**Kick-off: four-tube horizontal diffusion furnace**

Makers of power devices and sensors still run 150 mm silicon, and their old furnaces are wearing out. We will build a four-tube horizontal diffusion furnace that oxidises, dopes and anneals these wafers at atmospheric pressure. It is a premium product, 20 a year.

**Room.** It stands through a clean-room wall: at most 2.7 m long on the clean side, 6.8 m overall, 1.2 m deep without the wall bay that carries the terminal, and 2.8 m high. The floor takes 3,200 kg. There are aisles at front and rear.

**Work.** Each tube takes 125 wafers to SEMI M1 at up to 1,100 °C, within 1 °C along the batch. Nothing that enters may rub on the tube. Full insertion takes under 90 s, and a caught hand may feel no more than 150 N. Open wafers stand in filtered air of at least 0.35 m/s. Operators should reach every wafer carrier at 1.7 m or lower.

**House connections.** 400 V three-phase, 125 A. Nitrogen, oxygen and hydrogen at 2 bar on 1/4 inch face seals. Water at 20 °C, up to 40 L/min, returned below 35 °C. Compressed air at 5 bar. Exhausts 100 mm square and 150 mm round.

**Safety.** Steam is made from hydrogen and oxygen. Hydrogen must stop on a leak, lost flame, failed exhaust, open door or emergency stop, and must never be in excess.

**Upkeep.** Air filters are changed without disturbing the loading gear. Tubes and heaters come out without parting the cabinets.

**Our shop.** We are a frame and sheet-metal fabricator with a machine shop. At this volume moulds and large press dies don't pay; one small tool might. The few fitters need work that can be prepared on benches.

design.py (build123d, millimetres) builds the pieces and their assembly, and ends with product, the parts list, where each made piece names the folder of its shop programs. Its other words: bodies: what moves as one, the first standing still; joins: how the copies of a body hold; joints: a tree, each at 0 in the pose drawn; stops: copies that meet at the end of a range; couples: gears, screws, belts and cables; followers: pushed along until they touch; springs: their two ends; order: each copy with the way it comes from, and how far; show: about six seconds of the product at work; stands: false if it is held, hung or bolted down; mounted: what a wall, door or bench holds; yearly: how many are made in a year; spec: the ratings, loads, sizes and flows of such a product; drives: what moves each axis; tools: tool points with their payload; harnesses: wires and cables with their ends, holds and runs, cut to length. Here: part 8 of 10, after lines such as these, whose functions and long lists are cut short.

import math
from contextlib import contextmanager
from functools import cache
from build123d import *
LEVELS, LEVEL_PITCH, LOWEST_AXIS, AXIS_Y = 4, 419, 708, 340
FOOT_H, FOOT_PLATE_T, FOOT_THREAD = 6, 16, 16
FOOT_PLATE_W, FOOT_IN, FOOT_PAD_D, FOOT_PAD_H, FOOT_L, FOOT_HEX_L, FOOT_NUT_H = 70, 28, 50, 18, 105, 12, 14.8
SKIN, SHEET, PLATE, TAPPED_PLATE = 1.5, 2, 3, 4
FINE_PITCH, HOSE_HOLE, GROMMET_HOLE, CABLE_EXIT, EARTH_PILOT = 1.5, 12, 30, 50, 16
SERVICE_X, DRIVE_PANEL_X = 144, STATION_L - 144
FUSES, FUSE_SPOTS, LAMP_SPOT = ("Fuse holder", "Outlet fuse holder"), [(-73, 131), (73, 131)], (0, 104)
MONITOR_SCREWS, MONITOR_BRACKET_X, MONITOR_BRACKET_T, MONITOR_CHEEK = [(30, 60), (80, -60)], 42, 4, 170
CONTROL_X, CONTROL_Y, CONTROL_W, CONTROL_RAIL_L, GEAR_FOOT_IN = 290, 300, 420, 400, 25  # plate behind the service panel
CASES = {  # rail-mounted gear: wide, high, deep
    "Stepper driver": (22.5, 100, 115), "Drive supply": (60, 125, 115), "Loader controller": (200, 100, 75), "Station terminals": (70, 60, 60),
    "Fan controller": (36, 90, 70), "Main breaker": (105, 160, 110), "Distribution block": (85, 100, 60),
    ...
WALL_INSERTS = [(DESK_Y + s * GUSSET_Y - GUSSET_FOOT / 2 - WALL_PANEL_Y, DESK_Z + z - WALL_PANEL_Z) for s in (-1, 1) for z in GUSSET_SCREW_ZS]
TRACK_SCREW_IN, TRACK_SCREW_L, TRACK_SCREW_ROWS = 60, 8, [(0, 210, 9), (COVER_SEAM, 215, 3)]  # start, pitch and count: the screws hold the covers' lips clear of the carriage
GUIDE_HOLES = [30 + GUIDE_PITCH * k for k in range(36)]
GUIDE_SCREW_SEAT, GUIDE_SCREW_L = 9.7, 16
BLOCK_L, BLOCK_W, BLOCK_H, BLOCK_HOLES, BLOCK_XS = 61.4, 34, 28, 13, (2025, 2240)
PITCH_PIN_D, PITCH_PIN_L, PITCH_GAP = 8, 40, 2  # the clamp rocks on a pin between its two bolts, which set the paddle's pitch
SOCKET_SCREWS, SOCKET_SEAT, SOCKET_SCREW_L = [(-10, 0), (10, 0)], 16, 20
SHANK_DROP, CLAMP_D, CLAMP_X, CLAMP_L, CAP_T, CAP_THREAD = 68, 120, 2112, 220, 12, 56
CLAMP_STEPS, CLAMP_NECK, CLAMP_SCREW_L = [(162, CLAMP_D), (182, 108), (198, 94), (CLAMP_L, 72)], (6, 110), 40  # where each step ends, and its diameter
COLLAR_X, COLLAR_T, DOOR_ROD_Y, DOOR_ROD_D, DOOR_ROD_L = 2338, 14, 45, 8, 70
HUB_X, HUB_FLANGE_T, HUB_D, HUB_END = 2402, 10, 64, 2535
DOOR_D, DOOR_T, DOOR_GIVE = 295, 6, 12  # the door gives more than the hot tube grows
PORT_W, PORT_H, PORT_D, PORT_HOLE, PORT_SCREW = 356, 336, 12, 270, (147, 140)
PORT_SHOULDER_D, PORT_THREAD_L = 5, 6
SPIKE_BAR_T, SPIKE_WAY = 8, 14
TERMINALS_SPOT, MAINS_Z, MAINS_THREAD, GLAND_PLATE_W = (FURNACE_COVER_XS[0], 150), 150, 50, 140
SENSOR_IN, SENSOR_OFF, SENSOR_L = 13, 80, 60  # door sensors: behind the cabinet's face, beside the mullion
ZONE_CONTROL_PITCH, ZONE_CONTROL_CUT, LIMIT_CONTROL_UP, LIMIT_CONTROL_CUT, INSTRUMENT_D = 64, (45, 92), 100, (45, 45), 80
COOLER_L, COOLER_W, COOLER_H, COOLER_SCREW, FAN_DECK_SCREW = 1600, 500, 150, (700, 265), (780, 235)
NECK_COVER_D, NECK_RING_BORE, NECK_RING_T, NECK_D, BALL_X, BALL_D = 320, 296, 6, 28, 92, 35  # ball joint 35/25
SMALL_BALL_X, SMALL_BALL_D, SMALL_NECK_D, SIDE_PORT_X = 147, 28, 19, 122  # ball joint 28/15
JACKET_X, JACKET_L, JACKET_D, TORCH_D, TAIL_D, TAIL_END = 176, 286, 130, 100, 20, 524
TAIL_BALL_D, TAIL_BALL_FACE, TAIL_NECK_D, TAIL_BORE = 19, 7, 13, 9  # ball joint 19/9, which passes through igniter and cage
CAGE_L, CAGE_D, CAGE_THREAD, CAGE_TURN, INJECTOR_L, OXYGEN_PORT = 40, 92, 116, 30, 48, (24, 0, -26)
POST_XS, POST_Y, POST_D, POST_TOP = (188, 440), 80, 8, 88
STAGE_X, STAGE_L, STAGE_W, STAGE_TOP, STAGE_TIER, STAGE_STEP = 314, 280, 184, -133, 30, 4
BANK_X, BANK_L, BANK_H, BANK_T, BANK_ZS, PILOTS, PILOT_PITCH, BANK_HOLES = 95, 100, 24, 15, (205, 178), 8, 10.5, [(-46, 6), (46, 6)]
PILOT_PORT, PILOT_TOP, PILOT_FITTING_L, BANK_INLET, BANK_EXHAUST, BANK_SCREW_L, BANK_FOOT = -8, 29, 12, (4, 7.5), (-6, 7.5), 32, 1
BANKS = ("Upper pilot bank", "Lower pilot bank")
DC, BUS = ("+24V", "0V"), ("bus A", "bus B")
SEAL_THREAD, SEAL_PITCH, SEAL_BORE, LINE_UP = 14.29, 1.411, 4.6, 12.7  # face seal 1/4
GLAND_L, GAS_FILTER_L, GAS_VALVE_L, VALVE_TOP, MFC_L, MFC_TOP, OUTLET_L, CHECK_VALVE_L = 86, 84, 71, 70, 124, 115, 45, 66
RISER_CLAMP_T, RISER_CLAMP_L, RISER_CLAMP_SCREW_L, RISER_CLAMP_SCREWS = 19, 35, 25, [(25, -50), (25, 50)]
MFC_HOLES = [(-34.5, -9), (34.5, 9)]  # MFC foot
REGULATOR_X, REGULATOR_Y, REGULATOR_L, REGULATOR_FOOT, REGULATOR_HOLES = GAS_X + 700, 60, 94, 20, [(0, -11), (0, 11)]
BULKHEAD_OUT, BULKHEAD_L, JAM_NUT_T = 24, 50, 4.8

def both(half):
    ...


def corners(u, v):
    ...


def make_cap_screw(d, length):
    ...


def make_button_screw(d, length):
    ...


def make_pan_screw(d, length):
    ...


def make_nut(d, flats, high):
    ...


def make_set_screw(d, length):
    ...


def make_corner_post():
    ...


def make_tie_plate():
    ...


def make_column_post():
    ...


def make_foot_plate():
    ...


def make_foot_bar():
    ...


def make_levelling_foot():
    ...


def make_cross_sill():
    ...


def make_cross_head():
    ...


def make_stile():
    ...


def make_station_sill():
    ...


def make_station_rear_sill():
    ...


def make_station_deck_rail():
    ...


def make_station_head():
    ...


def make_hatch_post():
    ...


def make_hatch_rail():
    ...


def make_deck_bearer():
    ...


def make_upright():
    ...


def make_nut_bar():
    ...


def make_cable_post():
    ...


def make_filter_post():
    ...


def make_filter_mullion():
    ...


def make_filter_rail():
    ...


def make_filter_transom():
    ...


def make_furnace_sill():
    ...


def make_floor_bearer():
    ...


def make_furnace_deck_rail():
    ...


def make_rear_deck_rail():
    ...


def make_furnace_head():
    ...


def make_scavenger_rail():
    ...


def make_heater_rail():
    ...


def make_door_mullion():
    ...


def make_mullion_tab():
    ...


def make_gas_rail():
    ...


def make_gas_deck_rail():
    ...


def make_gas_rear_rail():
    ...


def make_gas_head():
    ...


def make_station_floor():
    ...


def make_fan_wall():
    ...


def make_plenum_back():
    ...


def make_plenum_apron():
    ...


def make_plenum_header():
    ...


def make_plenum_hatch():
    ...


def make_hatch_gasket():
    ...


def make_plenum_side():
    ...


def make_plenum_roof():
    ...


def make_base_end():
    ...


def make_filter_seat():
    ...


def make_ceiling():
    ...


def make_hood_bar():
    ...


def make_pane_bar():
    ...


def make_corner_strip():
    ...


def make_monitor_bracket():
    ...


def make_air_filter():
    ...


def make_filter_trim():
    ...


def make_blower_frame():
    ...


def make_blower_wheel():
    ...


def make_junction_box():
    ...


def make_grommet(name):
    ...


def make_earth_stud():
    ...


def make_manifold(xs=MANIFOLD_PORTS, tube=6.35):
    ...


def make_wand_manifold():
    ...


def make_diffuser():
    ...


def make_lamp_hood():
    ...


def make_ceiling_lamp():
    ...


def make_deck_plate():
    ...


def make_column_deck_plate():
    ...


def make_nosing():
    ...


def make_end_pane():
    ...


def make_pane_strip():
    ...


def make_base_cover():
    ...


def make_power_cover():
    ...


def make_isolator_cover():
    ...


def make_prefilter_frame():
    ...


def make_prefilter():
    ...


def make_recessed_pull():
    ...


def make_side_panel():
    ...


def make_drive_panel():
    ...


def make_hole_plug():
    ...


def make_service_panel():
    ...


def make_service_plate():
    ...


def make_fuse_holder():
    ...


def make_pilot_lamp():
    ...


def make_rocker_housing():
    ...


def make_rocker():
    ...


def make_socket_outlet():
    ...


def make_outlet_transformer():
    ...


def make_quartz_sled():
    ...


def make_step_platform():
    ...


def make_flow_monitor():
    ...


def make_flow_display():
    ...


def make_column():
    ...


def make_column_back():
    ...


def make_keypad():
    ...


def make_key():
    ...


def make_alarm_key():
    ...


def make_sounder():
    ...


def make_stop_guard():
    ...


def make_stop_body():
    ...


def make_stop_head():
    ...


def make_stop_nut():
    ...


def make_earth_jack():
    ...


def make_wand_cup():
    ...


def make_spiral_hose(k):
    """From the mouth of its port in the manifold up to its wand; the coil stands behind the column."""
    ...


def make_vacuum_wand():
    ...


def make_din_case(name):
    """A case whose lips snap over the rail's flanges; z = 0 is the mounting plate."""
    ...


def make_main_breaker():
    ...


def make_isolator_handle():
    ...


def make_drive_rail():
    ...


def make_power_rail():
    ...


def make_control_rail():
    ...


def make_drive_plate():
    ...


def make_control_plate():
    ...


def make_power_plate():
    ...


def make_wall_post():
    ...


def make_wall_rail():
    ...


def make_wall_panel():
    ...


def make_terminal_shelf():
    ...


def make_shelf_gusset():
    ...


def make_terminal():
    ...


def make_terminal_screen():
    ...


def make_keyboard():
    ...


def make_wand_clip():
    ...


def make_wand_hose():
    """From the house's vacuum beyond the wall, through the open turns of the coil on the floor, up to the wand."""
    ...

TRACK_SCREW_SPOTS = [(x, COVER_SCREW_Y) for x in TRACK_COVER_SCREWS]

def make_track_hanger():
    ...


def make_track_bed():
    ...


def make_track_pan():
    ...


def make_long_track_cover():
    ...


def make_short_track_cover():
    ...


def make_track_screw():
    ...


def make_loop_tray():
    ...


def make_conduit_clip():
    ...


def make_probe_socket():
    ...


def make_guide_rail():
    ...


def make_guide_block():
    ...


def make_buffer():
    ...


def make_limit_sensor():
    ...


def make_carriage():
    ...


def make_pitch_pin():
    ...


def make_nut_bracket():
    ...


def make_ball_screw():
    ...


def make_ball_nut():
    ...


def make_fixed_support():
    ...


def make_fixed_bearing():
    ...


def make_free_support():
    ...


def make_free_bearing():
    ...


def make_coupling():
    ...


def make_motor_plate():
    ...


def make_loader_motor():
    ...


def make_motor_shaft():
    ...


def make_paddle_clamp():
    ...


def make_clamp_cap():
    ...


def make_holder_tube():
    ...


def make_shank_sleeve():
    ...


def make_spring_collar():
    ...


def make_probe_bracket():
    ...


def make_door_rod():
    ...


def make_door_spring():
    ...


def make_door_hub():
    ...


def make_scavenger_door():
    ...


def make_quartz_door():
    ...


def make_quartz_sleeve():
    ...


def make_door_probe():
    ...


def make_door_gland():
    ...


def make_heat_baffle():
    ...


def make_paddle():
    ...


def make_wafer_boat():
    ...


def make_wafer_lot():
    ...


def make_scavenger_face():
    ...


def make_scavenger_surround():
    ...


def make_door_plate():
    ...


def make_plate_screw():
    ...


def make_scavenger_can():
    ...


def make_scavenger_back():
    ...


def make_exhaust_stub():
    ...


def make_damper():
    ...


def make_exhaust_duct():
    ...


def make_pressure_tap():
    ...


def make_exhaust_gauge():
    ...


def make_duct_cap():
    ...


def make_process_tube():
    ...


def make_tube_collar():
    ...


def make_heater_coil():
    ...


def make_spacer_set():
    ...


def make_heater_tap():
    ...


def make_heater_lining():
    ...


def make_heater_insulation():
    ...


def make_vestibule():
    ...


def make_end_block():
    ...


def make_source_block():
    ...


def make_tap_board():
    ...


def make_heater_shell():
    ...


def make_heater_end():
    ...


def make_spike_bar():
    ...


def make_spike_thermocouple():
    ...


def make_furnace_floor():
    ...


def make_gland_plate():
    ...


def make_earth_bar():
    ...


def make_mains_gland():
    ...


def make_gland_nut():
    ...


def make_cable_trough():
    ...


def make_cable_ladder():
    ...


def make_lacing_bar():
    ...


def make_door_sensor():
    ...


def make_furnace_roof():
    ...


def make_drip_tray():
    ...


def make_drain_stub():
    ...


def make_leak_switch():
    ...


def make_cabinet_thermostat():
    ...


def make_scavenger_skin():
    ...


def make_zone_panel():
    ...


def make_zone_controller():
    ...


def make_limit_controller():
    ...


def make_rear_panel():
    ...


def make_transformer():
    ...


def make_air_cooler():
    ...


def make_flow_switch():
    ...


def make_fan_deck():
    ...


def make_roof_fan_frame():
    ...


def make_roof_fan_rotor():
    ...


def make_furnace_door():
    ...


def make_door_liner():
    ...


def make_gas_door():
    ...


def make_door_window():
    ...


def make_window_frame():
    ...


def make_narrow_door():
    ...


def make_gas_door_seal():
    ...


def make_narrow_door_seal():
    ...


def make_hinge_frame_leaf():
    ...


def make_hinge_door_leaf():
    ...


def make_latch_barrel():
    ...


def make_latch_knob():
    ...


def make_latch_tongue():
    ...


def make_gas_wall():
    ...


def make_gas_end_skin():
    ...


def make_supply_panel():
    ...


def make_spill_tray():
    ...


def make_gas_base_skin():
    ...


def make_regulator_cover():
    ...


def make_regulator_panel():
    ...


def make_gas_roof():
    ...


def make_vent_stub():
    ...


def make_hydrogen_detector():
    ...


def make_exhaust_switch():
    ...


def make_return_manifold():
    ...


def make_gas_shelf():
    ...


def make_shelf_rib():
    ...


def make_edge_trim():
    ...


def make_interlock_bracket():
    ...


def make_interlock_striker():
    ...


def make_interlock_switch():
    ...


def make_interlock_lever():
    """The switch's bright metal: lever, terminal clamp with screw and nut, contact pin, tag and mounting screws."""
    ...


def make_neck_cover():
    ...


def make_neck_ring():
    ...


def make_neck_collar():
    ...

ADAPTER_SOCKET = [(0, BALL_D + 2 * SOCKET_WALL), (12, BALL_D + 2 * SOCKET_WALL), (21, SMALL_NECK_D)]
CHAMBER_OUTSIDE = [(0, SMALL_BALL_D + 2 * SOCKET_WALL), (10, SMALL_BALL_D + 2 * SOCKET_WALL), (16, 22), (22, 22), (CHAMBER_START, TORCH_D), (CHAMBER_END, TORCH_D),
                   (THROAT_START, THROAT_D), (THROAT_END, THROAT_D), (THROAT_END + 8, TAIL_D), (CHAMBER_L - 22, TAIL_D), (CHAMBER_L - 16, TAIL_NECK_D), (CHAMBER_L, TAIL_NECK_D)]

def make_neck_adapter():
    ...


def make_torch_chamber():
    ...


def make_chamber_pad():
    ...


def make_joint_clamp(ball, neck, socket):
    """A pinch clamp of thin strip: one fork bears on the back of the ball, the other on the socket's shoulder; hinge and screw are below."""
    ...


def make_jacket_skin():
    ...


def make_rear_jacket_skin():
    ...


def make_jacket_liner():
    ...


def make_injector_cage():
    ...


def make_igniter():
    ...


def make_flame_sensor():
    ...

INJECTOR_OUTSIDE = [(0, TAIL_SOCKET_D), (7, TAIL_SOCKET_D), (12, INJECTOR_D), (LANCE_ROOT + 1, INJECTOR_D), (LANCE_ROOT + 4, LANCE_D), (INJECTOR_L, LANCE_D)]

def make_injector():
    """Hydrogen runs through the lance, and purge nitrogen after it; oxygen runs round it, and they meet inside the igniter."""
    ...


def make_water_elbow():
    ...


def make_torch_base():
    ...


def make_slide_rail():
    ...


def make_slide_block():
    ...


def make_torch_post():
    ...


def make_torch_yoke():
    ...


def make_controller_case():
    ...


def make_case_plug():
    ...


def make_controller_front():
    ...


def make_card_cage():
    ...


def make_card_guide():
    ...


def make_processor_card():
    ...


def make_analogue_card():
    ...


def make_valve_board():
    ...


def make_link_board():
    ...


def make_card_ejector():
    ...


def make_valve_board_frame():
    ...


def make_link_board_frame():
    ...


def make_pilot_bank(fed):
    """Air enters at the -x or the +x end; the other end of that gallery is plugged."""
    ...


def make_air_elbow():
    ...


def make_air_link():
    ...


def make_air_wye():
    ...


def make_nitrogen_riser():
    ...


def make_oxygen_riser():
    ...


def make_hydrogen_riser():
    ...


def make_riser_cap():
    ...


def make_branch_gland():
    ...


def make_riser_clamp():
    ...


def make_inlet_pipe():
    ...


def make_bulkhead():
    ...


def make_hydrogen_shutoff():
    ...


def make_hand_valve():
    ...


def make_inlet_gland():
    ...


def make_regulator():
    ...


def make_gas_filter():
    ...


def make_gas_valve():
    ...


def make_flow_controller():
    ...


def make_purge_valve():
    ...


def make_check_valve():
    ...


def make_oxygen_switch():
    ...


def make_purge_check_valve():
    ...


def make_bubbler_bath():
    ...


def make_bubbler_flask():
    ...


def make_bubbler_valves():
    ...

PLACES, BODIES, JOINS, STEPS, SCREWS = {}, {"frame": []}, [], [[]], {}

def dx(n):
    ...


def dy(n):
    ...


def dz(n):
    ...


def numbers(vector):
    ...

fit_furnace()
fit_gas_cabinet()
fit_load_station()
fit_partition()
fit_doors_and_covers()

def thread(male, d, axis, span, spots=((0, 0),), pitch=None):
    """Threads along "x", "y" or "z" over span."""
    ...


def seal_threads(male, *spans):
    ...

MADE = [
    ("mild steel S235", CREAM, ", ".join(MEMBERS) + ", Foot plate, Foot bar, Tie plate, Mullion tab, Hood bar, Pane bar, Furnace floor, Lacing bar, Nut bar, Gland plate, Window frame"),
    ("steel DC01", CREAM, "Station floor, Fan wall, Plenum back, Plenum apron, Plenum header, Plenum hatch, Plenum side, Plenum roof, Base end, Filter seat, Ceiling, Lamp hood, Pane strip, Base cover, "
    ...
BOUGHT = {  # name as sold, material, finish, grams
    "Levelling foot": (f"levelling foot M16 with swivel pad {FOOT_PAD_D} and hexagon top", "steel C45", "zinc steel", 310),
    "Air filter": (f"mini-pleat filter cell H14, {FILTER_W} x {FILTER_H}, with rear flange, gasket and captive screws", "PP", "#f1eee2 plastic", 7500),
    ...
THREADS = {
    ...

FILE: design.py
    "Stop body": thread(True, 22, "z", (0, -13), pitch=1),
    "Stop nut": thread(False, 22, "z", (0, 6), pitch=1),
    "Earth jack": thread(True, 8, "z", (0, -15), pitch=0.75),
    "Flow monitor": thread(False, 4, "x", (0, 10), MONITOR_SCREWS),
    "Wall panel": thread(False, 5, "x", (0, 15), WALL_INSERTS),
    "Air cooler": thread(False, 5, "z", (COOLER_H, COOLER_H - 12), corners(*FAN_DECK_SCREW)) + thread(True, 5, "z", (0, SHEET - 10), corners(*COOLER_SCREW)),
    "Spike thermocouple": thread(True, 12, "z", (0, -SPIKE_BAR_T), pitch=1),
    "Door probe": thread(True, 12, "x", (0, 18), pitch=1),
    "Door gland": thread(True, 12, "x", (0, DOOR_T), pitch=1),
    "Guide rail": thread(True, 4, "z", (0, GUIDE_SCREW_SEAT - GUIDE_SCREW_L), [(x, 0) for x in GUIDE_HOLES]),
    "Guide block": thread(False, 4, "z", (BLOCK_H, BLOCK_H - 5), [(x + u, v) for x in BLOCK_XS for u, v in corners(BLOCK_HOLES, BLOCK_HOLES)]),
    "Limit sensor": thread(True, 8, "z", (0, 26), pitch=1),
    "Conduit clip": thread(True, 4, "z", (0, -6)),
    "Probe socket": thread(True, 4, "z", (0, SOCKET_SEAT - SOCKET_SCREW_L), SOCKET_SCREWS),
    "Paddle clamp": thread(False, CAP_THREAD, "x", (0, 11), pitch=FINE_PITCH),
    "Clamp cap": thread(True, CAP_THREAD, "x", (3, 11), pitch=FINE_PITCH),
    "Door hub": thread(False, 6, "x", (0, HUB_FLANGE_T), [(y, 0) for y in both(DOOR_ROD_Y)]),
    "Door rod": thread(True, 6, "z", (0, -9)),
    "Jacket liner": thread(False, CAGE_THREAD, "x", (JACKET_L, JACKET_L - 10), pitch=FINE_PITCH),
    "Injector cage": thread(True, CAGE_THREAD, "x", (-3, -10), pitch=FINE_PITCH),
    "Flame sensor": thread(True, 12, "z", (0, -6), pitch=1),
    "Torch base": thread(False, 6, "z", (0, -12), [(x - STAGE_X, y) for x in POST_XS for y in both(POST_Y)]),
    "Torch post": thread(True, 6, "z", (-2, -12)),
    **{bank: thread(True, 3, "z", (0, BANK_T - BANK_SCREW_L), BANK_HOLES) + thread(False, 5, "x", (end, 0.92 * end), [BANK_INLET]) for bank, end in zip(BANKS, both(BANK_L / 2))},
    "Air elbow": thread(True, 5, "x", (0, 3.5)),
    "Gas valve": seal_threads(False, *[(s * GAS_VALVE_L / 2, s * (GAS_VALVE_L / 2 + 12.7)) for s in (-1, 1)]),
    "Purge valve": seal_threads(False, (GAS_VALVE_L / 2, GAS_VALVE_L / 2 + 12.7)),
    "Branch gland": seal_threads(True, (4.8 - GLAND_L, 15.7 - GLAND_L)),
    "Riser clamp": thread(True, 4, "z", (0, RISER_CLAMP_T - RISER_CLAMP_SCREW_L), RISER_CLAMP_SCREWS),
    "Bulkhead": seal_threads(True, (4.8, BULKHEAD_OUT)),
    "Bulkhead nut": thread(False, SEAL_THREAD, "z", (0, JAM_NUT_T), pitch=SEAL_PITCH),
    "Hydrogen shutoff": seal_threads(False, (GAS_VALVE_L, GAS_VALVE_L + 12.7)),
    "Purge check valve": seal_threads(False, (0, 12.7)),
    "Flow controller": seal_threads(True, *[(s * (MFC_L / 2 - 4.8), s * (MFC_L / 2 - 22)) for s in (-1, 1)]) + thread(False, 4, "z", (-LINE_UP, 7 - LINE_UP), MFC_HOLES),
    "Check valve": seal_threads(False, (0, 12.7)),
    "Oxygen switch": seal_threads(False, (0, 12.7)),
    "Gas filter": seal_threads(True, (GAS_FILTER_L - 4.8, GAS_FILTER_L - 15.7)),
    "Hand valve": seal_threads(True, *[(s * (GAS_VALVE_L / 2 - 4.8), s * (GAS_VALVE_L / 2 - 15.7)) for s in (-1, 1)]),
    "Inlet gland": seal_threads(False, (0, 12.7)),
    "Regulator": seal_threads(False, *[(s * REGULATOR_L / 2, s * (REGULATOR_L / 2 + 12.7)) for s in (-1, 1)]) + thread(False, 5, "z", (-REGULATOR_FOOT, 10 - REGULATOR_FOOT), REGULATOR_HOLES),
    "Hydrogen detector": thread(True, 5, "z", (0, -6)),
    "Exhaust switch": thread(True, 5, "z", (0, -6)),
    "Cabinet thermostat": thread(True, 5, "z", (0, -8)),
    "Return manifold": thread(True, 5, "z", (0, -6)),
    "Plate screw": thread(True, 4, "z", (-PORT_D, -PORT_D - PORT_THREAD_L), corners(*PORT_SCREW)),
    "Track screw": thread(True, 4, "z", (0, -TRACK_SCREW_L), TRACK_SCREW_SPOTS),
    "Manifold": thread(True, 5, "z", (0, -6)),
    "Wand manifold": thread(True, 5, "z", (0, -6)),
    "Door sensor": thread(True, 8, "z", (0, SENSOR_L), pitch=1),
    "Mains gland": thread(True, MAINS_THREAD, "z", (0, -10), pitch=FINE_PITCH),
    "Gland nut": thread(False, MAINS_THREAD, "z", (0, 5), pitch=FINE_PITCH),
}
PIECES = {name: {"folder": name.lower().replace(" ", "_"), "material": material, "finish": finish} for material, finish, names in MADE for name in names.split(", ")}
PIECES |= {name: dict(zip(("bought", "material", "finish", "grams"), row)) for name, row in BOUGHT.items()} | SCREWS
PIECES["Pitch pin"] = {"bought": f"ISO2338 {PITCH_PIN_D}x{PITCH_PIN_L}"}
PIECES["Foot nut"] = {"bought": f"ISO4032 M{FOOT_THREAD}"}
PIECES["Wafer lot"]["prop"] = True
for threaded, listed in THREADS.items():
    PIECES[threaded]["threads"] = listed


def copies(piece, name):
    return [place * piece for place in PLACES[name]]


if __name__ == "__main__":
    assembly = Compound(children=[
        *copies(make_cross_sill(), "Cross sill"),  # Cross sill
        *copies(make_corner_post(), "Corner post"),  # Corner post
        *copies(make_foot_plate(), "Foot plate"),  # Foot plate
        *copies(make_lamp_hood(), "Lamp hood"),  # Lamp hood
        *copies(make_levelling_foot(), "Levelling foot"),  # Levelling foot
        *copies(make_furnace_sill(), "Furnace sill"),  # Furnace sill
        *copies(make_floor_bearer(), "Floor bearer"),  # Floor bearer
        *copies(make_scavenger_rail(), "Scavenger rail"),  # Scavenger rail
        *copies(make_furnace_deck_rail(), "Furnace deck rail"),  # Furnace deck rail
        *copies(make_rear_deck_rail(), "Rear deck rail"),  # Rear deck rail
        *copies(make_furnace_head(), "Furnace head"),  # Furnace head
        *copies(make_cross_head(), "Cross head"),  # Cross head
        *copies(make_furnace_floor(), "Furnace floor"),  # Furnace floor
        *copies(make_earth_stud(), "Earth stud"),  # Earth stud
        *copies(make_upright(), "Upright"),  # Upright
        *copies(make_scavenger_face(), "Scavenger face"),  # Scavenger face
        *copies(make_scavenger_surround(), "Scavenger surround"),  # Scavenger surround
        *copies(make_scavenger_can(), "Scavenger can"),  # Scavenger can
        *copies(make_scavenger_back(), "Scavenger back"),  # Scavenger back
        *copies(make_exhaust_stub(), "Exhaust stub"),  # Exhaust stub
        *copies(make_exhaust_duct(), "Exhaust duct"),  # Exhaust duct
        *copies(make_duct_cap(), "Duct cap"),  # Duct cap
        *copies(make_damper(), "Damper"),  # Damper
        *copies(make_button_screw(5, 10), "Button screw M5x10"),  # Button screw M5x10
        *copies(make_pressure_tap(), "Pressure tap"),  # Pressure tap
        *copies(make_door_plate(), "Door plate"),  # Door plate
        *copies(make_plate_screw(), "Plate screw"),  # Plate screw
        *copies(make_heater_rail(), "Heater rail"),  # Heater rail
        *copies(make_cable_ladder(), "Cable ladder"),  # Cable ladder
        *copies(make_lacing_bar(), "Lacing bar"),  # Lacing bar
        *copies(make_stile(), "Stile"),  # Stile
        *copies(make_zone_panel(), "Zone panel"),  # Zone panel
        *copies(make_scavenger_skin(), "Scavenger skin"),  # Scavenger skin
        *copies(make_furnace_roof(), "Furnace roof"),  # Furnace roof
        *copies(make_grommet("Grommet"), "Grommet"),  # Grommet
        *copies(make_transformer(), "Transformer"),  # Transformer
        *copies(make_cap_screw(8, 16), "Cap screw M8x16"),  # Cap screw M8x16
        *copies(make_power_plate(), "Power plate"),  # Power plate
        *copies(make_power_rail(), "Power rail"),  # Power rail
        *copies(make_button_screw(4, 8), "Button screw M4x8"),  # Button screw M4x8
        *copies(make_din_case("Tube breaker"), "Tube breaker"),  # Tube breaker
        *copies(make_din_case("Contactor"), "Contactor"),  # Contactor
        *copies(make_din_case("Thyristor unit"), "Thyristor unit"),  # Thyristor unit
        *copies(make_din_case("Control supply"), "Control supply"),  # Control supply
        *copies(make_din_case("Safety relay"), "Safety relay"),  # Safety relay
        *copies(make_din_case("Control breaker"), "Control breaker"),  # Control breaker
        *copies(make_main_breaker(), "Main breaker"),  # Main breaker
        *copies(make_din_case("Distribution block"), "Distribution block"),  # Distribution block
        *copies(make_door_sensor(), "Door sensor"),  # Door sensor
        *copies(make_mains_gland(), "Mains gland"),  # Mains gland
        *copies(make_gland_nut(), "Gland nut"),  # Gland nut
        *copies(make_drive_rail(), "Drive rail"),  # Drive rail
        *copies(make_din_case("Control terminals"), "Control terminals"),  # Control terminals
        *copies(make_air_cooler(), "Air cooler"),  # Air cooler
        *copies(make_flow_switch(), "Flow switch"),  # Flow switch
        *copies(make_fan_deck(), "Fan deck"),  # Fan deck
        *copies(make_junction_box(), "Junction box"),  # Junction box
        *copies(make_roof_fan_frame(), "Roof fan frame"),  # Roof fan frame
        *copies(make_roof_fan_rotor(), "Roof fan rotor"),  # Roof fan rotor
        *copies(make_zone_controller(), "Zone controller"),  # Zone controller
        *copies(make_door_mullion(), "Door mullion"),  # Door mullion
        *copies(make_limit_controller(), "Limit controller"),  # Limit controller
        *copies(make_exhaust_gauge(), "Exhaust gauge"),  # Exhaust gauge
        *copies(make_heater_coil(), "Heater coil"),  # Heater coil
        *copies(make_heater_lining(), "Heater lining"),  # Heater lining
        *copies(make_heater_insulation(), "Heater insulation"),  # Heater insulation
        *copies(make_heater_shell(), "Heater shell"),  # Heater shell
        *copies(make_spacer_set(), "Spacer set"),  # Spacer set
        *copies(make_heater_tap(), "Heater tap"),  # Heater tap
        *copies(make_tap_board(), "Tap board"),  # Tap board
        *copies(make_vestibule(), "Vestibule"),  # Vestibule
        *copies(make_heater_end(), "Heater end"),  # Heater end
        *copies(make_end_block(), "End block"),  # End block
        *copies(make_spike_bar(), "Spike bar"),  # Spike bar
        *copies(make_spike_thermocouple(), "Spike thermocouple"),  # Spike thermocouple
        *copies(make_cap_screw(5, 25), "Cap screw M5x25"),  # Cap screw M5x25
        *copies(make_mullion_tab(), "Mullion tab"),  # Mullion tab
        *copies(make_button_screw(6, 12), "Button screw M6x12"),  # Button screw M6x12
        *copies(make_gas_rail(), "Gas rail"),  # Gas rail
        *copies(make_gas_deck_rail(), "Gas deck rail"),  # Gas deck rail
        *copies(make_gas_rear_rail(), "Gas rear rail"),  # Gas rear rail
        *copies(make_gas_head(), "Gas head"),  # Gas head
        *copies(make_gas_wall(), "Gas wall"),  # Gas wall
        *copies(make_gas_shelf(), "Gas shelf"),  # Gas shelf
        *copies(make_shelf_rib(), "Shelf rib"),  # Shelf rib
        *copies(make_gas_end_skin(), "Gas end skin"),  # Gas end skin
        *copies(make_gas_roof(), "Gas roof"),  # Gas roof
        *copies(make_vent_stub(), "Vent stub"),  # Vent stub
        *copies(make_nitrogen_riser(), "Nitrogen riser"),  # Nitrogen riser
        *copies(make_oxygen_riser(), "Oxygen riser"),  # Oxygen riser
        *copies(make_hydrogen_riser(), "Hydrogen riser"),  # Hydrogen riser
        *copies(make_riser_cap(), "Riser cap"),  # Riser cap
        *copies(make_regulator_panel(), "Regulator panel"),  # Regulator panel
        *copies(make_gas_filter(), "Gas filter"),  # Gas filter
        *copies(make_regulator(), "Regulator"),  # Regulator
        *copies(make_hand_valve(), "Hand valve"),  # Hand valve
        *copies(make_inlet_gland(), "Inlet gland"),  # Inlet gland
        *copies(make_gas_valve(), "Gas valve"),  # Gas valve
        *copies(make_purge_valve(), "Purge valve"),  # Purge valve
        *copies(make_flow_controller(), "Flow controller"),  # Flow controller
        *copies(make_check_valve(), "Check valve"),  # Check valve
        *copies(make_manifold(), "Manifold"),  # Manifold
        *copies(make_return_manifold(), "Return manifold"),  # Return manifold
        *copies(make_hydrogen_detector(), "Hydrogen detector"),  # Hydrogen detector
        *copies(make_exhaust_switch(), "Exhaust switch"),  # Exhaust switch
        *copies(make_control_rail(), "Control rail"),  # Control rail
        *copies(make_din_case("Gas terminals"), "Gas terminals"),  # Gas terminals
        *copies(make_din_case("Torch monitor"), "Torch monitor"),  # Torch monitor
        *copies(make_neck_cover(), "Neck cover"),  # Neck cover
        *copies(make_neck_ring(), "Neck ring"),  # Neck ring
        *copies(make_button_screw(4, 12), "Button screw M4x12"),  # Button screw M4x12
        *copies(make_neck_collar(), "Neck collar"),  # Neck collar
        *copies(make_neck_adapter(), "Neck adapter"),  # Neck adapter
        *copies(make_jacket_liner(), "Jacket liner"),  # Jacket liner
        *copies(make_jacket_skin(), "Jacket skin"),  # Jacket skin
        *copies(make_rear_jacket_skin(), "Rear jacket skin"),  # Rear jacket skin
        *copies(make_torch_chamber(), "Torch chamber"),  # Torch chamber
        *copies(make_igniter(), "Igniter"),  # Igniter
        *copies(make_injector_cage(), "Injector cage"),  # Injector cage
        *copies(make_cable_trough(), "Cable trough"),  # Cable trough
        *copies(make_flame_sensor(), "Flame sensor"),  # Flame sensor
        *copies(make_injector(), "Injector"),  # Injector
        *copies(make_joint_clamp(TAIL_BALL_D, TAIL_NECK_D, INJECTOR_OUTSIDE), "Injector clamp"),  # Injector clamp
        *copies(make_water_elbow(), "Water elbow"),  # Water elbow
        *copies(make_torch_yoke(), "Torch yoke"),  # Torch yoke
        *copies(make_button_screw(5, 20), "Button screw M5x20"),  # Button screw M5x20
        *copies(make_torch_base(), "Torch base"),  # Torch base
        *copies(make_furnace_door(), "Furnace door"),  # Furnace door
        *copies(make_torch_post(), "Torch post"),  # Torch post
        *copies(make_set_screw(5, 8), "Set screw M5x8"),  # Set screw M5x8
        *copies(make_joint_clamp(BALL_D, NECK_D, ADAPTER_SOCKET), "Neck clamp"),  # Neck clamp
        *copies(make_joint_clamp(SMALL_BALL_D, SMALL_NECK_D, CHAMBER_OUTSIDE), "Torch clamp"),  # Torch clamp
        *copies(make_controller_case(), "Controller case"),  # Controller case
        *copies(make_controller_front(), "Controller front"),  # Controller front
        *copies(make_card_cage(), "Card cage"),  # Card cage
        *copies(make_card_guide(), "Card guide"),  # Card guide
        *copies(make_analogue_card(), "Analogue card"),  # Analogue card
        *copies(make_card_ejector(), "Card ejector"),  # Card ejector
        *copies(make_processor_card(), "Processor card"),  # Processor card
        *copies(make_valve_board_frame(), "Valve board frame"),  # Valve board frame
        *copies(make_link_board_frame(), "Link board frame"),  # Link board frame
        *copies(make_valve_board(), "Valve board"),  # Valve board
        *copies(make_narrow_door(), "Narrow door"),  # Narrow door
        *copies(make_pilot_bank(-1), "Upper pilot bank"),  # Upper pilot bank
        *copies(make_pilot_bank(1), "Lower pilot bank"),  # Lower pilot bank
        *copies(make_pan_screw(3, 16), "Pan screw M3x16"),  # Pan screw M3x16
        *copies(make_link_board(), "Link board"),  # Link board
        *copies(make_air_elbow(), "Air elbow"),  # Air elbow
        *copies(make_air_link(), "Air link"),  # Air link
        *copies(make_air_wye(), "Air wye"),  # Air wye
        *copies(make_bubbler_bath(), "Bubbler bath"),  # Bubbler bath
        *copies(make_bubbler_flask(), "Bubbler flask"),  # Bubbler flask
        *copies(make_bubbler_valves(), "Bubbler valves"),  # Bubbler valves
        *copies(make_interlock_bracket(), "Interlock bracket"),  # Interlock bracket
        *copies(make_interlock_striker(), "Interlock striker"),  # Interlock striker
        *copies(make_interlock_switch(), "Interlock switch"),  # Interlock switch
        *copies(make_interlock_lever(), "Interlock lever"),  # Interlock lever
        *copies(make_column_post(), "Column post"),  # Column post
        *copies(make_station_sill(), "Station sill"),  # Station sill
        *copies(make_station_deck_rail(), "Station deck rail"),  # Station deck rail
        *copies(make_station_head(), "Station head"),  # Station head
        *copies(make_station_floor(), "Station floor"),  # Station floor
        *copies(make_cable_post(), "Cable post"),  # Cable post
        *copies(make_filter_post(), "Filter post"),  # Filter post
        *copies(make_filter_rail(), "Filter rail"),  # Filter rail
        *copies(make_filter_mullion(), "Filter mullion"),  # Filter mullion
        *copies(make_nut_bar(), "Nut bar"),  # Nut bar
        *copies(make_filter_transom(), "Filter transom"),  # Filter transom
        *copies(make_deck_bearer(), "Deck bearer"),  # Deck bearer
        *copies(make_fan_wall(), "Fan wall"),  # Fan wall
        *copies(make_base_end(), "Base end"),  # Base end
        *copies(make_filter_seat(), "Filter seat"),  # Filter seat
        *copies(make_plenum_back(), "Plenum back"),  # Plenum back
        *copies(make_plenum_side(), "Plenum side"),  # Plenum side
        *copies(make_plenum_roof(), "Plenum roof"),  # Plenum roof
        *copies(make_ceiling(), "Ceiling"),  # Ceiling
        *copies(make_hood_bar(), "Hood bar"),  # Hood bar
        *copies(make_pane_bar(), "Pane bar"),  # Pane bar
        *copies(make_corner_strip(), "Corner strip"),  # Corner strip
        *copies(make_monitor_bracket(), "Monitor bracket"),  # Monitor bracket
        *copies(make_tie_plate(), "Tie plate"),  # Tie plate
        *copies(make_blower_frame(), "Blower frame"),  # Blower frame
        *copies(make_blower_wheel(), "Blower wheel"),  # Blower wheel
        *copies(make_drive_plate(), "Drive plate"),  # Drive plate
        *copies(make_din_case("Stepper driver"), "Stepper driver"),  # Stepper driver
        *copies(make_din_case("Drive supply"), "Drive supply"),  # Drive supply
        *copies(make_control_plate(), "Control plate"),  # Control plate
        *copies(make_din_case("Loader controller"), "Loader controller"),  # Loader controller
        *copies(make_din_case("Station terminals"), "Station terminals"),  # Station terminals
        *copies(make_din_case("Fan controller"), "Fan controller"),  # Fan controller
        *copies(make_outlet_transformer(), "Outlet transformer"),  # Outlet transformer
        *copies(make_grommet("Plate grommet"), "Plate grommet"),  # Plate grommet
        *copies(make_grommet("Small grommet"), "Small grommet"),  # Small grommet
        *copies(make_grommet("Large grommet"), "Large grommet"),  # Large grommet
        *copies(make_edge_trim(), "Edge trim"),  # Edge trim
        *copies(make_air_filter(), "Air filter"),  # Air filter
        *copies(make_filter_trim(), "Filter trim"),  # Filter trim
        *copies(make_column(), "Column"),  # Column
        *copies(make_track_hanger(), "Track hanger"),  # Track hanger
        *copies(make_button_screw(8, 20), "Button screw M8x20"),  # Button screw M8x20
        *copies(make_track_bed(), "Track bed"),  # Track bed
        *copies(make_guide_rail(), "Guide rail"),  # Guide rail
        *copies(make_cap_screw(4, 16), "Cap screw M4x16"),  # Cap screw M4x16
        *copies(make_guide_block(), "Guide block"),  # Guide block
        *copies(make_buffer(), "Buffer"),  # Buffer
        *copies(make_limit_sensor(), "Limit sensor"),  # Limit sensor
        *copies(make_ball_screw(), "Ball screw"),  # Ball screw
        *copies(make_ball_nut(), "Ball nut"),  # Ball nut
        *copies(make_nut_bracket(), "Nut bracket"),  # Nut bracket
        *copies(make_cap_screw(5, 20), "Cap screw M5x20"),  # Cap screw M5x20
        *copies(make_fixed_support(), "Fixed support"),  # Fixed support
        *copies(make_fixed_bearing(), "Fixed bearing"),  # Fixed bearing
        *copies(make_free_support(), "Free support"),  # Free support
        *copies(make_free_bearing(), "Free bearing"),  # Free bearing
        *copies(make_coupling(), "Coupling"),  # Coupling
        *copies(make_motor_plate(), "Motor plate"),  # Motor plate
        *copies(make_loader_motor(), "Loader motor"),  # Loader motor
        *copies(make_motor_shaft(), "Motor shaft"),  # Motor shaft
        *copies(make_carriage(), "Carriage"),  # Carriage

        *copies(make_track_pan(), "Track pan"),  # Track pan
        *copies(make_button_screw(8, 30), "Button screw M8x30"),  # Button screw M8x30
        *copies(make_long_track_cover(), "Long track cover"),  # Long track cover
        *copies(make_loop_tray(), "Loop tray"),  # Loop tray
        *copies(make_conduit_clip(), "Conduit clip"),  # Conduit clip
        *copies(make_probe_socket(), "Probe socket"),  # Probe socket
        *copies(make_short_track_cover(), "Short track cover"),  # Short track cover
        *copies(make_track_screw(), "Track screw"),  # Track screw
        *copies(make_pitch_pin(), "Pitch pin"),  # Pitch pin
        *copies(make_holder_tube(), "Holder tube"),  # Holder tube
        *copies(make_spring_collar(), "Spring collar"),  # Spring collar
        *copies(make_probe_bracket(), "Probe bracket"),  # Probe bracket
        *copies(make_door_gland(), "Door gland"),  # Door gland
        *copies(make_set_screw(6, 30), "Set screw M6x30"),  # Set screw M6x30
        *copies(make_door_hub(), "Door hub"),  # Door hub
        *copies(make_scavenger_door(), "Scavenger door"),  # Scavenger door
        *copies(make_quartz_sleeve(), "Quartz sleeve"),  # Quartz sleeve
        *copies(make_quartz_door(), "Quartz door"),  # Quartz door
        *copies(make_door_spring(), "Door spring"),  # Door spring
        *copies(make_door_rod(), "Door rod"),  # Door rod
        *copies(make_paddle_clamp(), "Paddle clamp"),  # Paddle clamp
        *copies(make_clamp_cap(), "Clamp cap"),  # Clamp cap
        *copies(make_heat_baffle(), "Heat baffle"),  # Heat baffle
        *copies(make_button_screw(8, CLAMP_SCREW_L), "Button screw M8x40"),  # Button screw M8x40
        *copies(make_button_screw(4, 6), "Button screw M4x6"),  # Button screw M4x6
        *copies(make_door_probe(), "Door probe"),  # Door probe
        *copies(make_wafer_boat(), "Wafer boat"),  # Wafer boat
        *copies(make_wafer_lot(), "Wafer lot"),  # Wafer lot
        *copies(make_cap_screw(8, 40), "Cap screw M8x40"),  # Cap screw M8x40
        *copies(make_nosing(), "Nosing"),  # Nosing
        *copies(make_column_deck_plate(), "Column deck plate"),  # Column deck plate
        *copies(make_deck_plate(), "Deck plate"),  # Deck plate
        *copies(make_quartz_sled(), "Quartz sled"),  # Quartz sled
        *copies(make_diffuser(), "Diffuser"),  # Diffuser
        *copies(make_ceiling_lamp(), "Ceiling lamp"),  # Ceiling lamp
        *copies(make_flow_monitor(), "Flow monitor"),  # Flow monitor
        *copies(make_flow_display(), "Flow display"),  # Flow display
        *copies(make_column_back(), "Column back"),  # Column back
        *copies(make_wand_cup(), "Wand cup"),  # Wand cup
        *copies(make_vacuum_wand(), "Vacuum wand"),  # Vacuum wand
        *copies(make_earth_jack(), "Earth jack"),  # Earth jack
        *copies(make_stop_guard(), "Stop guard"),  # Stop guard
        *copies(make_stop_body(), "Stop body"),  # Stop body
        *copies(make_stop_head(), "Stop head"),  # Stop head
        *copies(make_stop_nut(), "Stop nut"),  # Stop nut
        *copies(make_keypad(), "Keypad"),  # Keypad
        *copies(make_key(), "White key"),  # White key
        *copies(make_key(), "Green key"),  # Green key
        *copies(make_key(), "Blue key"),  # Blue key
        *copies(make_alarm_key(), "Alarm key"),  # Alarm key
        *copies(make_sounder(), "Sounder"),  # Sounder
        *copies(make_end_pane(), "End pane"),  # End pane
        *copies(make_pane_strip(), "Pane strip"),  # Pane strip
        *copies(make_button_screw(4, 16), "Button screw M4x16"),  # Button screw M4x16
        *copies(make_side_panel(), "Side panel"),  # Side panel
        *copies(make_drive_panel(), "Drive panel"),  # Drive panel
        *copies(make_service_panel(), "Service panel"),  # Service panel
        *copies(make_service_plate(), "Service plate"),  # Service plate
        *copies(make_fuse_holder(), "Fuse holder"),  # Fuse holder
        *copies(make_pilot_lamp(), "Pilot lamp"),  # Pilot lamp
        *copies(make_rocker_housing(), "Rocker housing"),  # Rocker housing
        *copies(make_rocker(), "Rocker"),  # Rocker
        *copies(make_socket_outlet(), "Socket outlet"),  # Socket outlet
        *copies(make_wall_post(), "Wall post"),  # Wall post
        *copies(make_wall_rail(), "Wall rail"),  # Wall rail
        *copies(make_wall_panel(), "Wall panel"),  # Wall panel
        *copies(make_terminal_shelf(), "Terminal shelf"),  # Terminal shelf
        *copies(make_shelf_gusset(), "Shelf gusset"),  # Shelf gusset
        *copies(make_terminal(), "Terminal"),  # Terminal
        *copies(make_terminal_screen(), "Terminal screen"),  # Terminal screen
        *copies(make_keyboard(), "Keyboard"),  # Keyboard
        *copies(make_wand_hose(), "Wand hose"),  # Wand hose
        *copies(make_wand_clip(), "Wand clip"),  # Wand clip
        *copies(make_hole_plug(), "Hole plug"),  # Hole plug
        *copies(make_door_liner(), "Door liner"),  # Door liner
        *copies(make_hinge_frame_leaf(), "Hinge frame leaf"),  # Hinge frame leaf
        *copies(make_hinge_door_leaf(), "Hinge door leaf"),  # Hinge door leaf
        *copies(make_latch_barrel(), "Latch barrel"),  # Latch barrel
        *copies(make_latch_knob(), "Latch knob"),  # Latch knob
        *copies(make_latch_tongue(), "Latch tongue"),  # Latch tongue
        *copies(make_door_window(), "Door window"),  # Door window
        *copies(make_base_cover(), "Base cover"),  # Base cover
        *copies(make_prefilter_frame(), "Prefilter frame"),  # Prefilter frame
        *copies(make_prefilter(), "Prefilter"),  # Prefilter
        *copies(make_recessed_pull(), "Recessed pull"),  # Recessed pull
        *copies(make_power_cover(), "Power cover"),  # Power cover
        *copies(make_gas_door(), "Gas door"),  # Gas door
        *copies(make_rear_panel(), "Rear panel"),  # Rear panel
        *copies(make_regulator_cover(), "Regulator cover"),  # Regulator cover
        *copies(make_gas_base_skin(), "Gas base skin"),  # Gas base skin
        *copies(make_station_rear_sill(), "Station rear sill"),  # Station rear sill
        *copies(make_gland_plate(), "Gland plate"),  # Gland plate
        *copies(make_drip_tray(), "Drip tray"),  # Drip tray
        *copies(make_drain_stub(), "Drain stub"),  # Drain stub
        *copies(make_leak_switch(), "Leak switch"),  # Leak switch
        *copies(make_earth_bar(), "Earth bar"),  # Earth bar
        *copies(make_isolator_handle(), "Isolator handle"),  # Isolator handle
        *copies(make_isolator_cover(), "Isolator cover"),  # Isolator cover
        *copies(make_process_tube(), "Process tube"),  # Process tube
        *copies(make_tube_collar(), "Tube collar"),  # Tube collar
        *copies(make_paddle(), "Paddle"),  # Paddle
        *copies(make_shank_sleeve(), "Shank sleeve"),  # Shank sleeve
        *copies(make_slide_rail(), "Slide rail"),  # Slide rail
        *copies(make_slide_block(), "Slide block"),  # Slide block
        *copies(make_chamber_pad(), "Chamber pad"),  # Chamber pad
        *copies(make_case_plug(), "Case plug"),  # Case plug
        *copies(make_branch_gland(), "Branch gland"),  # Branch gland
        *copies(make_purge_check_valve(), "Purge check valve"),  # Purge check valve
        *copies(make_hydrogen_shutoff(), "Hydrogen shutoff"),  # Hydrogen shutoff
        *copies(make_inlet_pipe(), "Inlet pipe"),  # Inlet pipe
        *copies(make_bulkhead(), "Bulkhead"),  # Bulkhead
        *copies(make_supply_panel(), "Supply panel"),  # Supply panel
        *copies(make_spill_tray(), "Spill tray"),  # Spill tray
        *copies(make_window_frame(), "Window frame"),  # Window frame
        *copies(make_din_case("Control contactor"), "Control contactor"),  # Control contactor
        *copies(make_nut(FOOT_THREAD, 24, FOOT_NUT_H), "Foot nut"),  # Foot nut
        *copies(make_nut(SEAL_THREAD, 19.05, JAM_NUT_T), "Bulkhead nut"),  # Bulkhead nut
        *copies(make_hatch_post(), "Hatch post"),  # Hatch post
        *copies(make_hatch_gasket(), "Hatch gasket"),  # Hatch gasket
        *copies(make_plenum_hatch(), "Plenum hatch"),  # Plenum hatch
        *copies(make_button_screw(5, 16), "Button screw M5x16"),  # Button screw M5x16
        *copies(make_wand_manifold(), "Wand manifold"),  # Wand manifold
        *copies(make_spiral_hose(0), "Low spiral hose"),  # Low spiral hose
        *copies(make_spiral_hose(1), "Middle spiral hose"),  # Middle spiral hose
        *copies(make_spiral_hose(2), "High spiral hose"),  # High spiral hose
        *copies(make_oxygen_switch(), "Oxygen switch"),  # Oxygen switch
        *copies(make_din_case("Flame safeguard"), "Flame safeguard"),  # Flame safeguard
        *copies(make_cabinet_thermostat(), "Cabinet thermostat"),  # Cabinet thermostat
        *copies(make_gas_door_seal(), "Gas door seal"),  # Gas door seal
        *copies(make_narrow_door_seal(), "Narrow door seal"),  # Narrow door seal
        *copies(make_foot_bar(), "Foot bar"),  # Foot bar
        *copies(make_riser_clamp(), "Riser clamp"),  # Riser clamp
        *copies(make_source_block(), "Source block"),  # Source block
        *copies(make_fuse_holder(), "Outlet fuse holder"),  # Outlet fuse holder
        *copies(make_din_case("Outlet breaker"), "Outlet breaker"),  # Outlet breaker
        *copies(make_hatch_rail(), "Hatch rail"),  # Hatch rail
        *copies(make_plenum_apron(), "Plenum apron"),  # Plenum apron
        *copies(make_plenum_header(), "Plenum header"),  # Plenum header
        *copies(make_step_platform(), "Step platform"),  # Step platform
    ])

HARNESSES, LEVEL_NUMBERS = [], range(1, LEVELS + 1)
STANDOUTS = {"ferrule": 5, "ring": 11, "fork": 11, "spade": 12, "pluggable": 10, "screw": 2, "solder": 1, "USB-A": 24, "JST": 7}  # from the terminal to the free wire
COLOURS = {"L": "brown", "L1": "brown", "L2": "black", "L3": "grey", "N": "blue", "PE": "green-yellow", "+24V": "red", "+48V": "orange", "0V": "black", "TC+": "orange", "TC-": "white",
           "tap": "black", "zone": "black", "coil": "black"}
SIGNAL_COLOURS = ("white", "green", "yellow", "grey", "pink", "violet", "brown", "blue")
MAINS, PHASES, STOP_LOOPS = ("L", "N", "PE"), ("L1", "L2", "L3"), ("S11", "S12", "S21", "S22")
TOP, BOTTOM = 1, -1
# The three stop buttons lie in series in both loops of the furnace's safety relay: each button's two contacts, in and out.
STOP_CONTACTS = {"station": ("S11", "S11a", "S21", "S21a"), "furnace": ("S11a", "S11b", "S21a", "S21b"), "gas": ("S11b", "S12", "S21b", "S22")}
# The interlocks lie in series too: each link feeds the next through the terminals, and the last feeds the guard input of its cabinet's safety relay.
FURNACE_CHAIN = ("+24V", "door 1", "door 2", "door 3", "door 4", "cooler water", "cabinet cool", "drip tray dry")
TORCH_WATER = [f"torch water {n}" for n in LEVEL_NUMBERS]
GAS_CHAIN = ("+24V", "scavenger exhaust", "no hydrogen", "cabinet exhaust", *TORCH_WATER, "spill tray dry", "interlock 1", "interlock 2", "door 5", "door 6", "door 7", "door 8")
ZONE_AMPS, LINE_AMPS = (7.5, 30, 7.5), (13, 34.4, 34.4)  # 3, 12 and 3 kW in delta; the light phase moves on from tube to tube


def tagged(tag, *nets):
    return [f"{net} {tag}" for net in nets]


def in_series(link):
    """The nets into and out of an interlock."""
    chain = FURNACE_CHAIN if link in FURNACE_CHAIN else GAS_CHAIN
    return chain[chain.index(link) - 1], link


class Loom:
    """A harness. Each run is cut to the way that the fitter leads it."""

    def __init__(self, name, after=None):
        self.ends, self.holds, self.runs, self.wires, self.cables, self.pins, self.plugs = {}, {}, [], [], [], {}, {}
        HARNESSES.append({"name": name, "ends": self.ends, "holds": self.holds, "runs": self.runs, "wires": self.wires, "cables": self.cables} | ({"after": after} if after else {}))

    def end(self, piece, n, by, spot, out=dz(-1), row=dx(1), **more):
        """spot, out and row are in the piece's own coordinates."""
        place, copy = PLACES[piece][n - 1], f"{piece}-{n}"
        key = f"{piece.lower()} {n} end {1 + sum(copy in end.values() for end in self.ends.values())}"
        out, row = (numbers((place * Pos(way)).position - place.position) for way in (out, row))
        self.ends[key] = {"on": copy, "by": by, "at": numbers((place * Pos(spot)).position), "out": out, "row": row, **more}
        return key

    def terminal(self, piece, n, side, u=0, front=False, by="ferrule", **more):
        """On the top or bottom of rail-mounted gear, or of its front step."""
        _, h, d = CASES[piece]
        return self.end(piece, n, by, (u, 0.3 * side * h, 0.88 * d) if front else (u, side * h / 2, 0.55 * d), dy(side), **more)

    def deck(self, piece, v, u):
        """On one of the four decks of a terminal row."""
        _, h, d = CASES[piece]
        return self.end(piece, 1, "ferrule", (u, v, d if abs(v) < 0.3 * h else 0.75 * d), dz(1), pitch=3.8)

    def stop(self, n):
        return self.end("Stop body", n, "screw", (0, -10, -40), dy(-1), pitch=3)

    def instrument(self, piece, n, spot, poles):
        """The plug-in terminal block of a panel instrument."""
        return self.end(piece, n, f"pluggable 3.81 {poles}", (*spot, -INSTRUMENT_D), fitted_in_place=True, keyed="coding pins")

    def socket(self, piece, n, ref, spot, nets, out=dz(1), high=16, ribbon=False, **more):
        """A connector of a made board; its cable leaves high above the board."""
        key = self.end(piece, n, "", (*spot, high), out)
        self.plugs[key], self.pins[key] = self.ends[key], list(nets)
        self.ends[key] = {"board": f"{piece}-{n}", "ref": ref, **more} | ({"exit": self.plugs[key]["out"]} if ribbon else {})
        return key

    def open(self, spot, out, **more):
        """Where a line goes on to the house."""
        key = f"house {len(self.ends) + 1}"
        self.ends[key] = {"by": "open", "at": numbers(spot), "out": list(out), **more}
        return key

    def hold(self, spot, along, **how):
        self.holds[f"H{len(self.holds) + 1}"] = {**how, "at": numbers(spot), "along": list(along)}
        return f"H{len(self.holds)}"

    def tape(self, copy, spot, along, **more):
        return self.hold(spot, along, by="tape", on=copy, **more)

    def length(self, first, points, last, bend):
        a, b = ((self.ends | self.holds | self.plugs)[key] for key in (first, last))
        way = [Vector(p) for p in (a["at"], *points, b["at"])]
        for stop in (a, b):
            heading = Vector(stop.get("out") or stop["along"])
            heading *= 1 if "out" in stop else math.copysign(1, heading.dot(way[1] - way[0]))
            start = way[0] + heading * STANDOUTS.get(stop.get("by", "").partition(" ")[0], 0)
            ahead = way[1] - start
            way = [start, start + heading * (min(bend, ahead.length / 3) if heading.get_angle(ahead) < 45 else bend), *way[1:]][::-1]
        legs = [q - p for p, q in zip(way, way[1:]) if (q - p).length > 1]
        return sum(leg.length for leg in legs) - sum(0.4 * bend * (1 - p.normalized().dot(q.normalized())) for p, q in zip(legs, legs[1:]))

    def run(self, *stops, bend=25, slack=0, **more):
        """Ends, holds and the points between them."""
        via, points = [stops[0]], []
        for stop in stops[1:]:
            if isinstance(stop, str):
                via, points = [*via, round(self.length(via[-1], points, stop, bend) + slack), *points, stop], []
            else:
                points.append(numbers(stop))
        self.runs.append({"via": via, **more})

    def pin(self, end, net):
        """A terminal row has a clamp for each wire; elsewhere a net loops on from its pin."""
        nets = self.pins.setdefault(end, [])
        if net not in nets or "terminals" in end:
            nets.append(net)
        return str(len(nets) - nets[::-1].index(net))

    def cores(self, a, b, amps, nets):
        spare = iter(SIGNAL_COLOURS)
        return [[net, self.pin(a, net.split(">")[0]), self.pin(b, net.split(">")[-1]), COLOURS.get(net.replace(">", " ").split()[0]) or next(spare), amps * (net != "PE")] for net in nets]

    def wire(self, a, b, size, amps, *nets):
        self.wires += [[net, f"{a}.{p}", f"{b}.{q}", f"{size} {colour}", load] for net, p, q, colour, load in self.cores(a, b, amps, nets)]

    def tube_feed(self, a, b, n, nets, mm2=10):
        for k, net in enumerate(nets, 1):
            self.wire(a, b, f"{mm2} mm2 silicone", LINE_AMPS[(k - n) % 3], net)

    def cable(self, a, b, kind, amps, *nets):
        self.cables.append({"kind": f"{len(nets)}x{kind} cable", "from": a, "to": b, "cores": self.cores(a, b, amps, nets)})

    def ribbon(self, a, b, ways, nets):
        """nets by pin."""
        cores = [[net, str(pin), str(pin), "grey", 0.15 if net.startswith(DC) else 0.01] for pin, net in nets]
        self.cables.append({"kind": f"grey ribbon {ways}-way", "from": a, "to": b, "cores": cores})

    def hose(self, a, b, kind, d=6.35, bore=4):
        self.cables.append({"kind": f"{kind} hose {d}x{bore}", "d": d, "from": a, "to": b})


# ---------------------------------------------------------------- wiring of the load station
def wire_service_panel():
    """Each rocker has its fuse: the left one switches the blowers, the right one lamps and outlets."""
    loom = Loom("Service panel", "@control plate")
    row, speed, breaker = (loom.terminal(piece, 1, TOP, pitch=5) for piece in ("Station terminals", "Fan controller", "Outlet breaker"))
    pilot, earth = loom.end("Pilot lamp", 1, "spade 4.8", dz(-38), pitch=10), loom.end("Earth stud", 3, "ring M8", dz(10), dy(1), dz(1))
    lower, upper, gear = loom.hold((SERVICE_X, 130, 240), dz(1)), loom.hold((SERVICE_X, 150, 340), dy(1)), loom.tape("Control plate-1", (CONTROL_X - 20, CONTROL_Y - 8, 350), dx(1))
    loom.run(earth, lower, upper, gear, cover="ties")
    for end in (row, speed, breaker):
        loom.run(gear, end, bend=20, cover="ties")
    loom.run(upper, pilot, slack=40)
    for k, (load, amps, user) in enumerate((("blowers", 4.4, speed), ("lamps", 8.4, row)), 1):
        fuse, rocker = loom.end(FUSES[k - 1], 1, "spade 4.8", dz(-35), pitch=7), loom.end("Rocker housing", k, "spade 6.3", dz(-30), row=dy(1), pitch=12)
        outlet = loom.end("Socket outlet", k, "screw", dz(-30), pitch=12)
        for start, end in ((upper, fuse), (upper, rocker), (lower, outlet)):
            loom.run(start, end, slack=40)
        loom.wire(row, fuse, "2.5 mm2", amps, "L")
        loom.wire(fuse, rocker, "1.5 mm2", amps, f"L fuse {k}")
        loom.wire(rocker, user, "1.5 mm2", amps, f"L {load}")
        loom.wire(rocker, user, "1 mm2", 0.02, "N")
        if load == "blowers":
            loom.wire(rocker, pilot, "1 mm2", 0.02, "L blowers", "N")
        loom.wire(breaker, outlet, "2.5 mm2", 7.5, "L outlets", "N outlets")
        loom.wire(row, outlet, "2.5 mm2", 0, "PE")
    loom.wire(row, speed, "1 mm2", 4.4, "N", "PE")
    tab = loom.end("Service plate", 1, "spade 6.3", dz(-PLATE))  # its weld tab isn't drawn
    loom.run(lower, tab, slack=40)
    for metal in (earth, tab):
        loom.wire(row, metal, "2.5 mm2", 0, "PE")
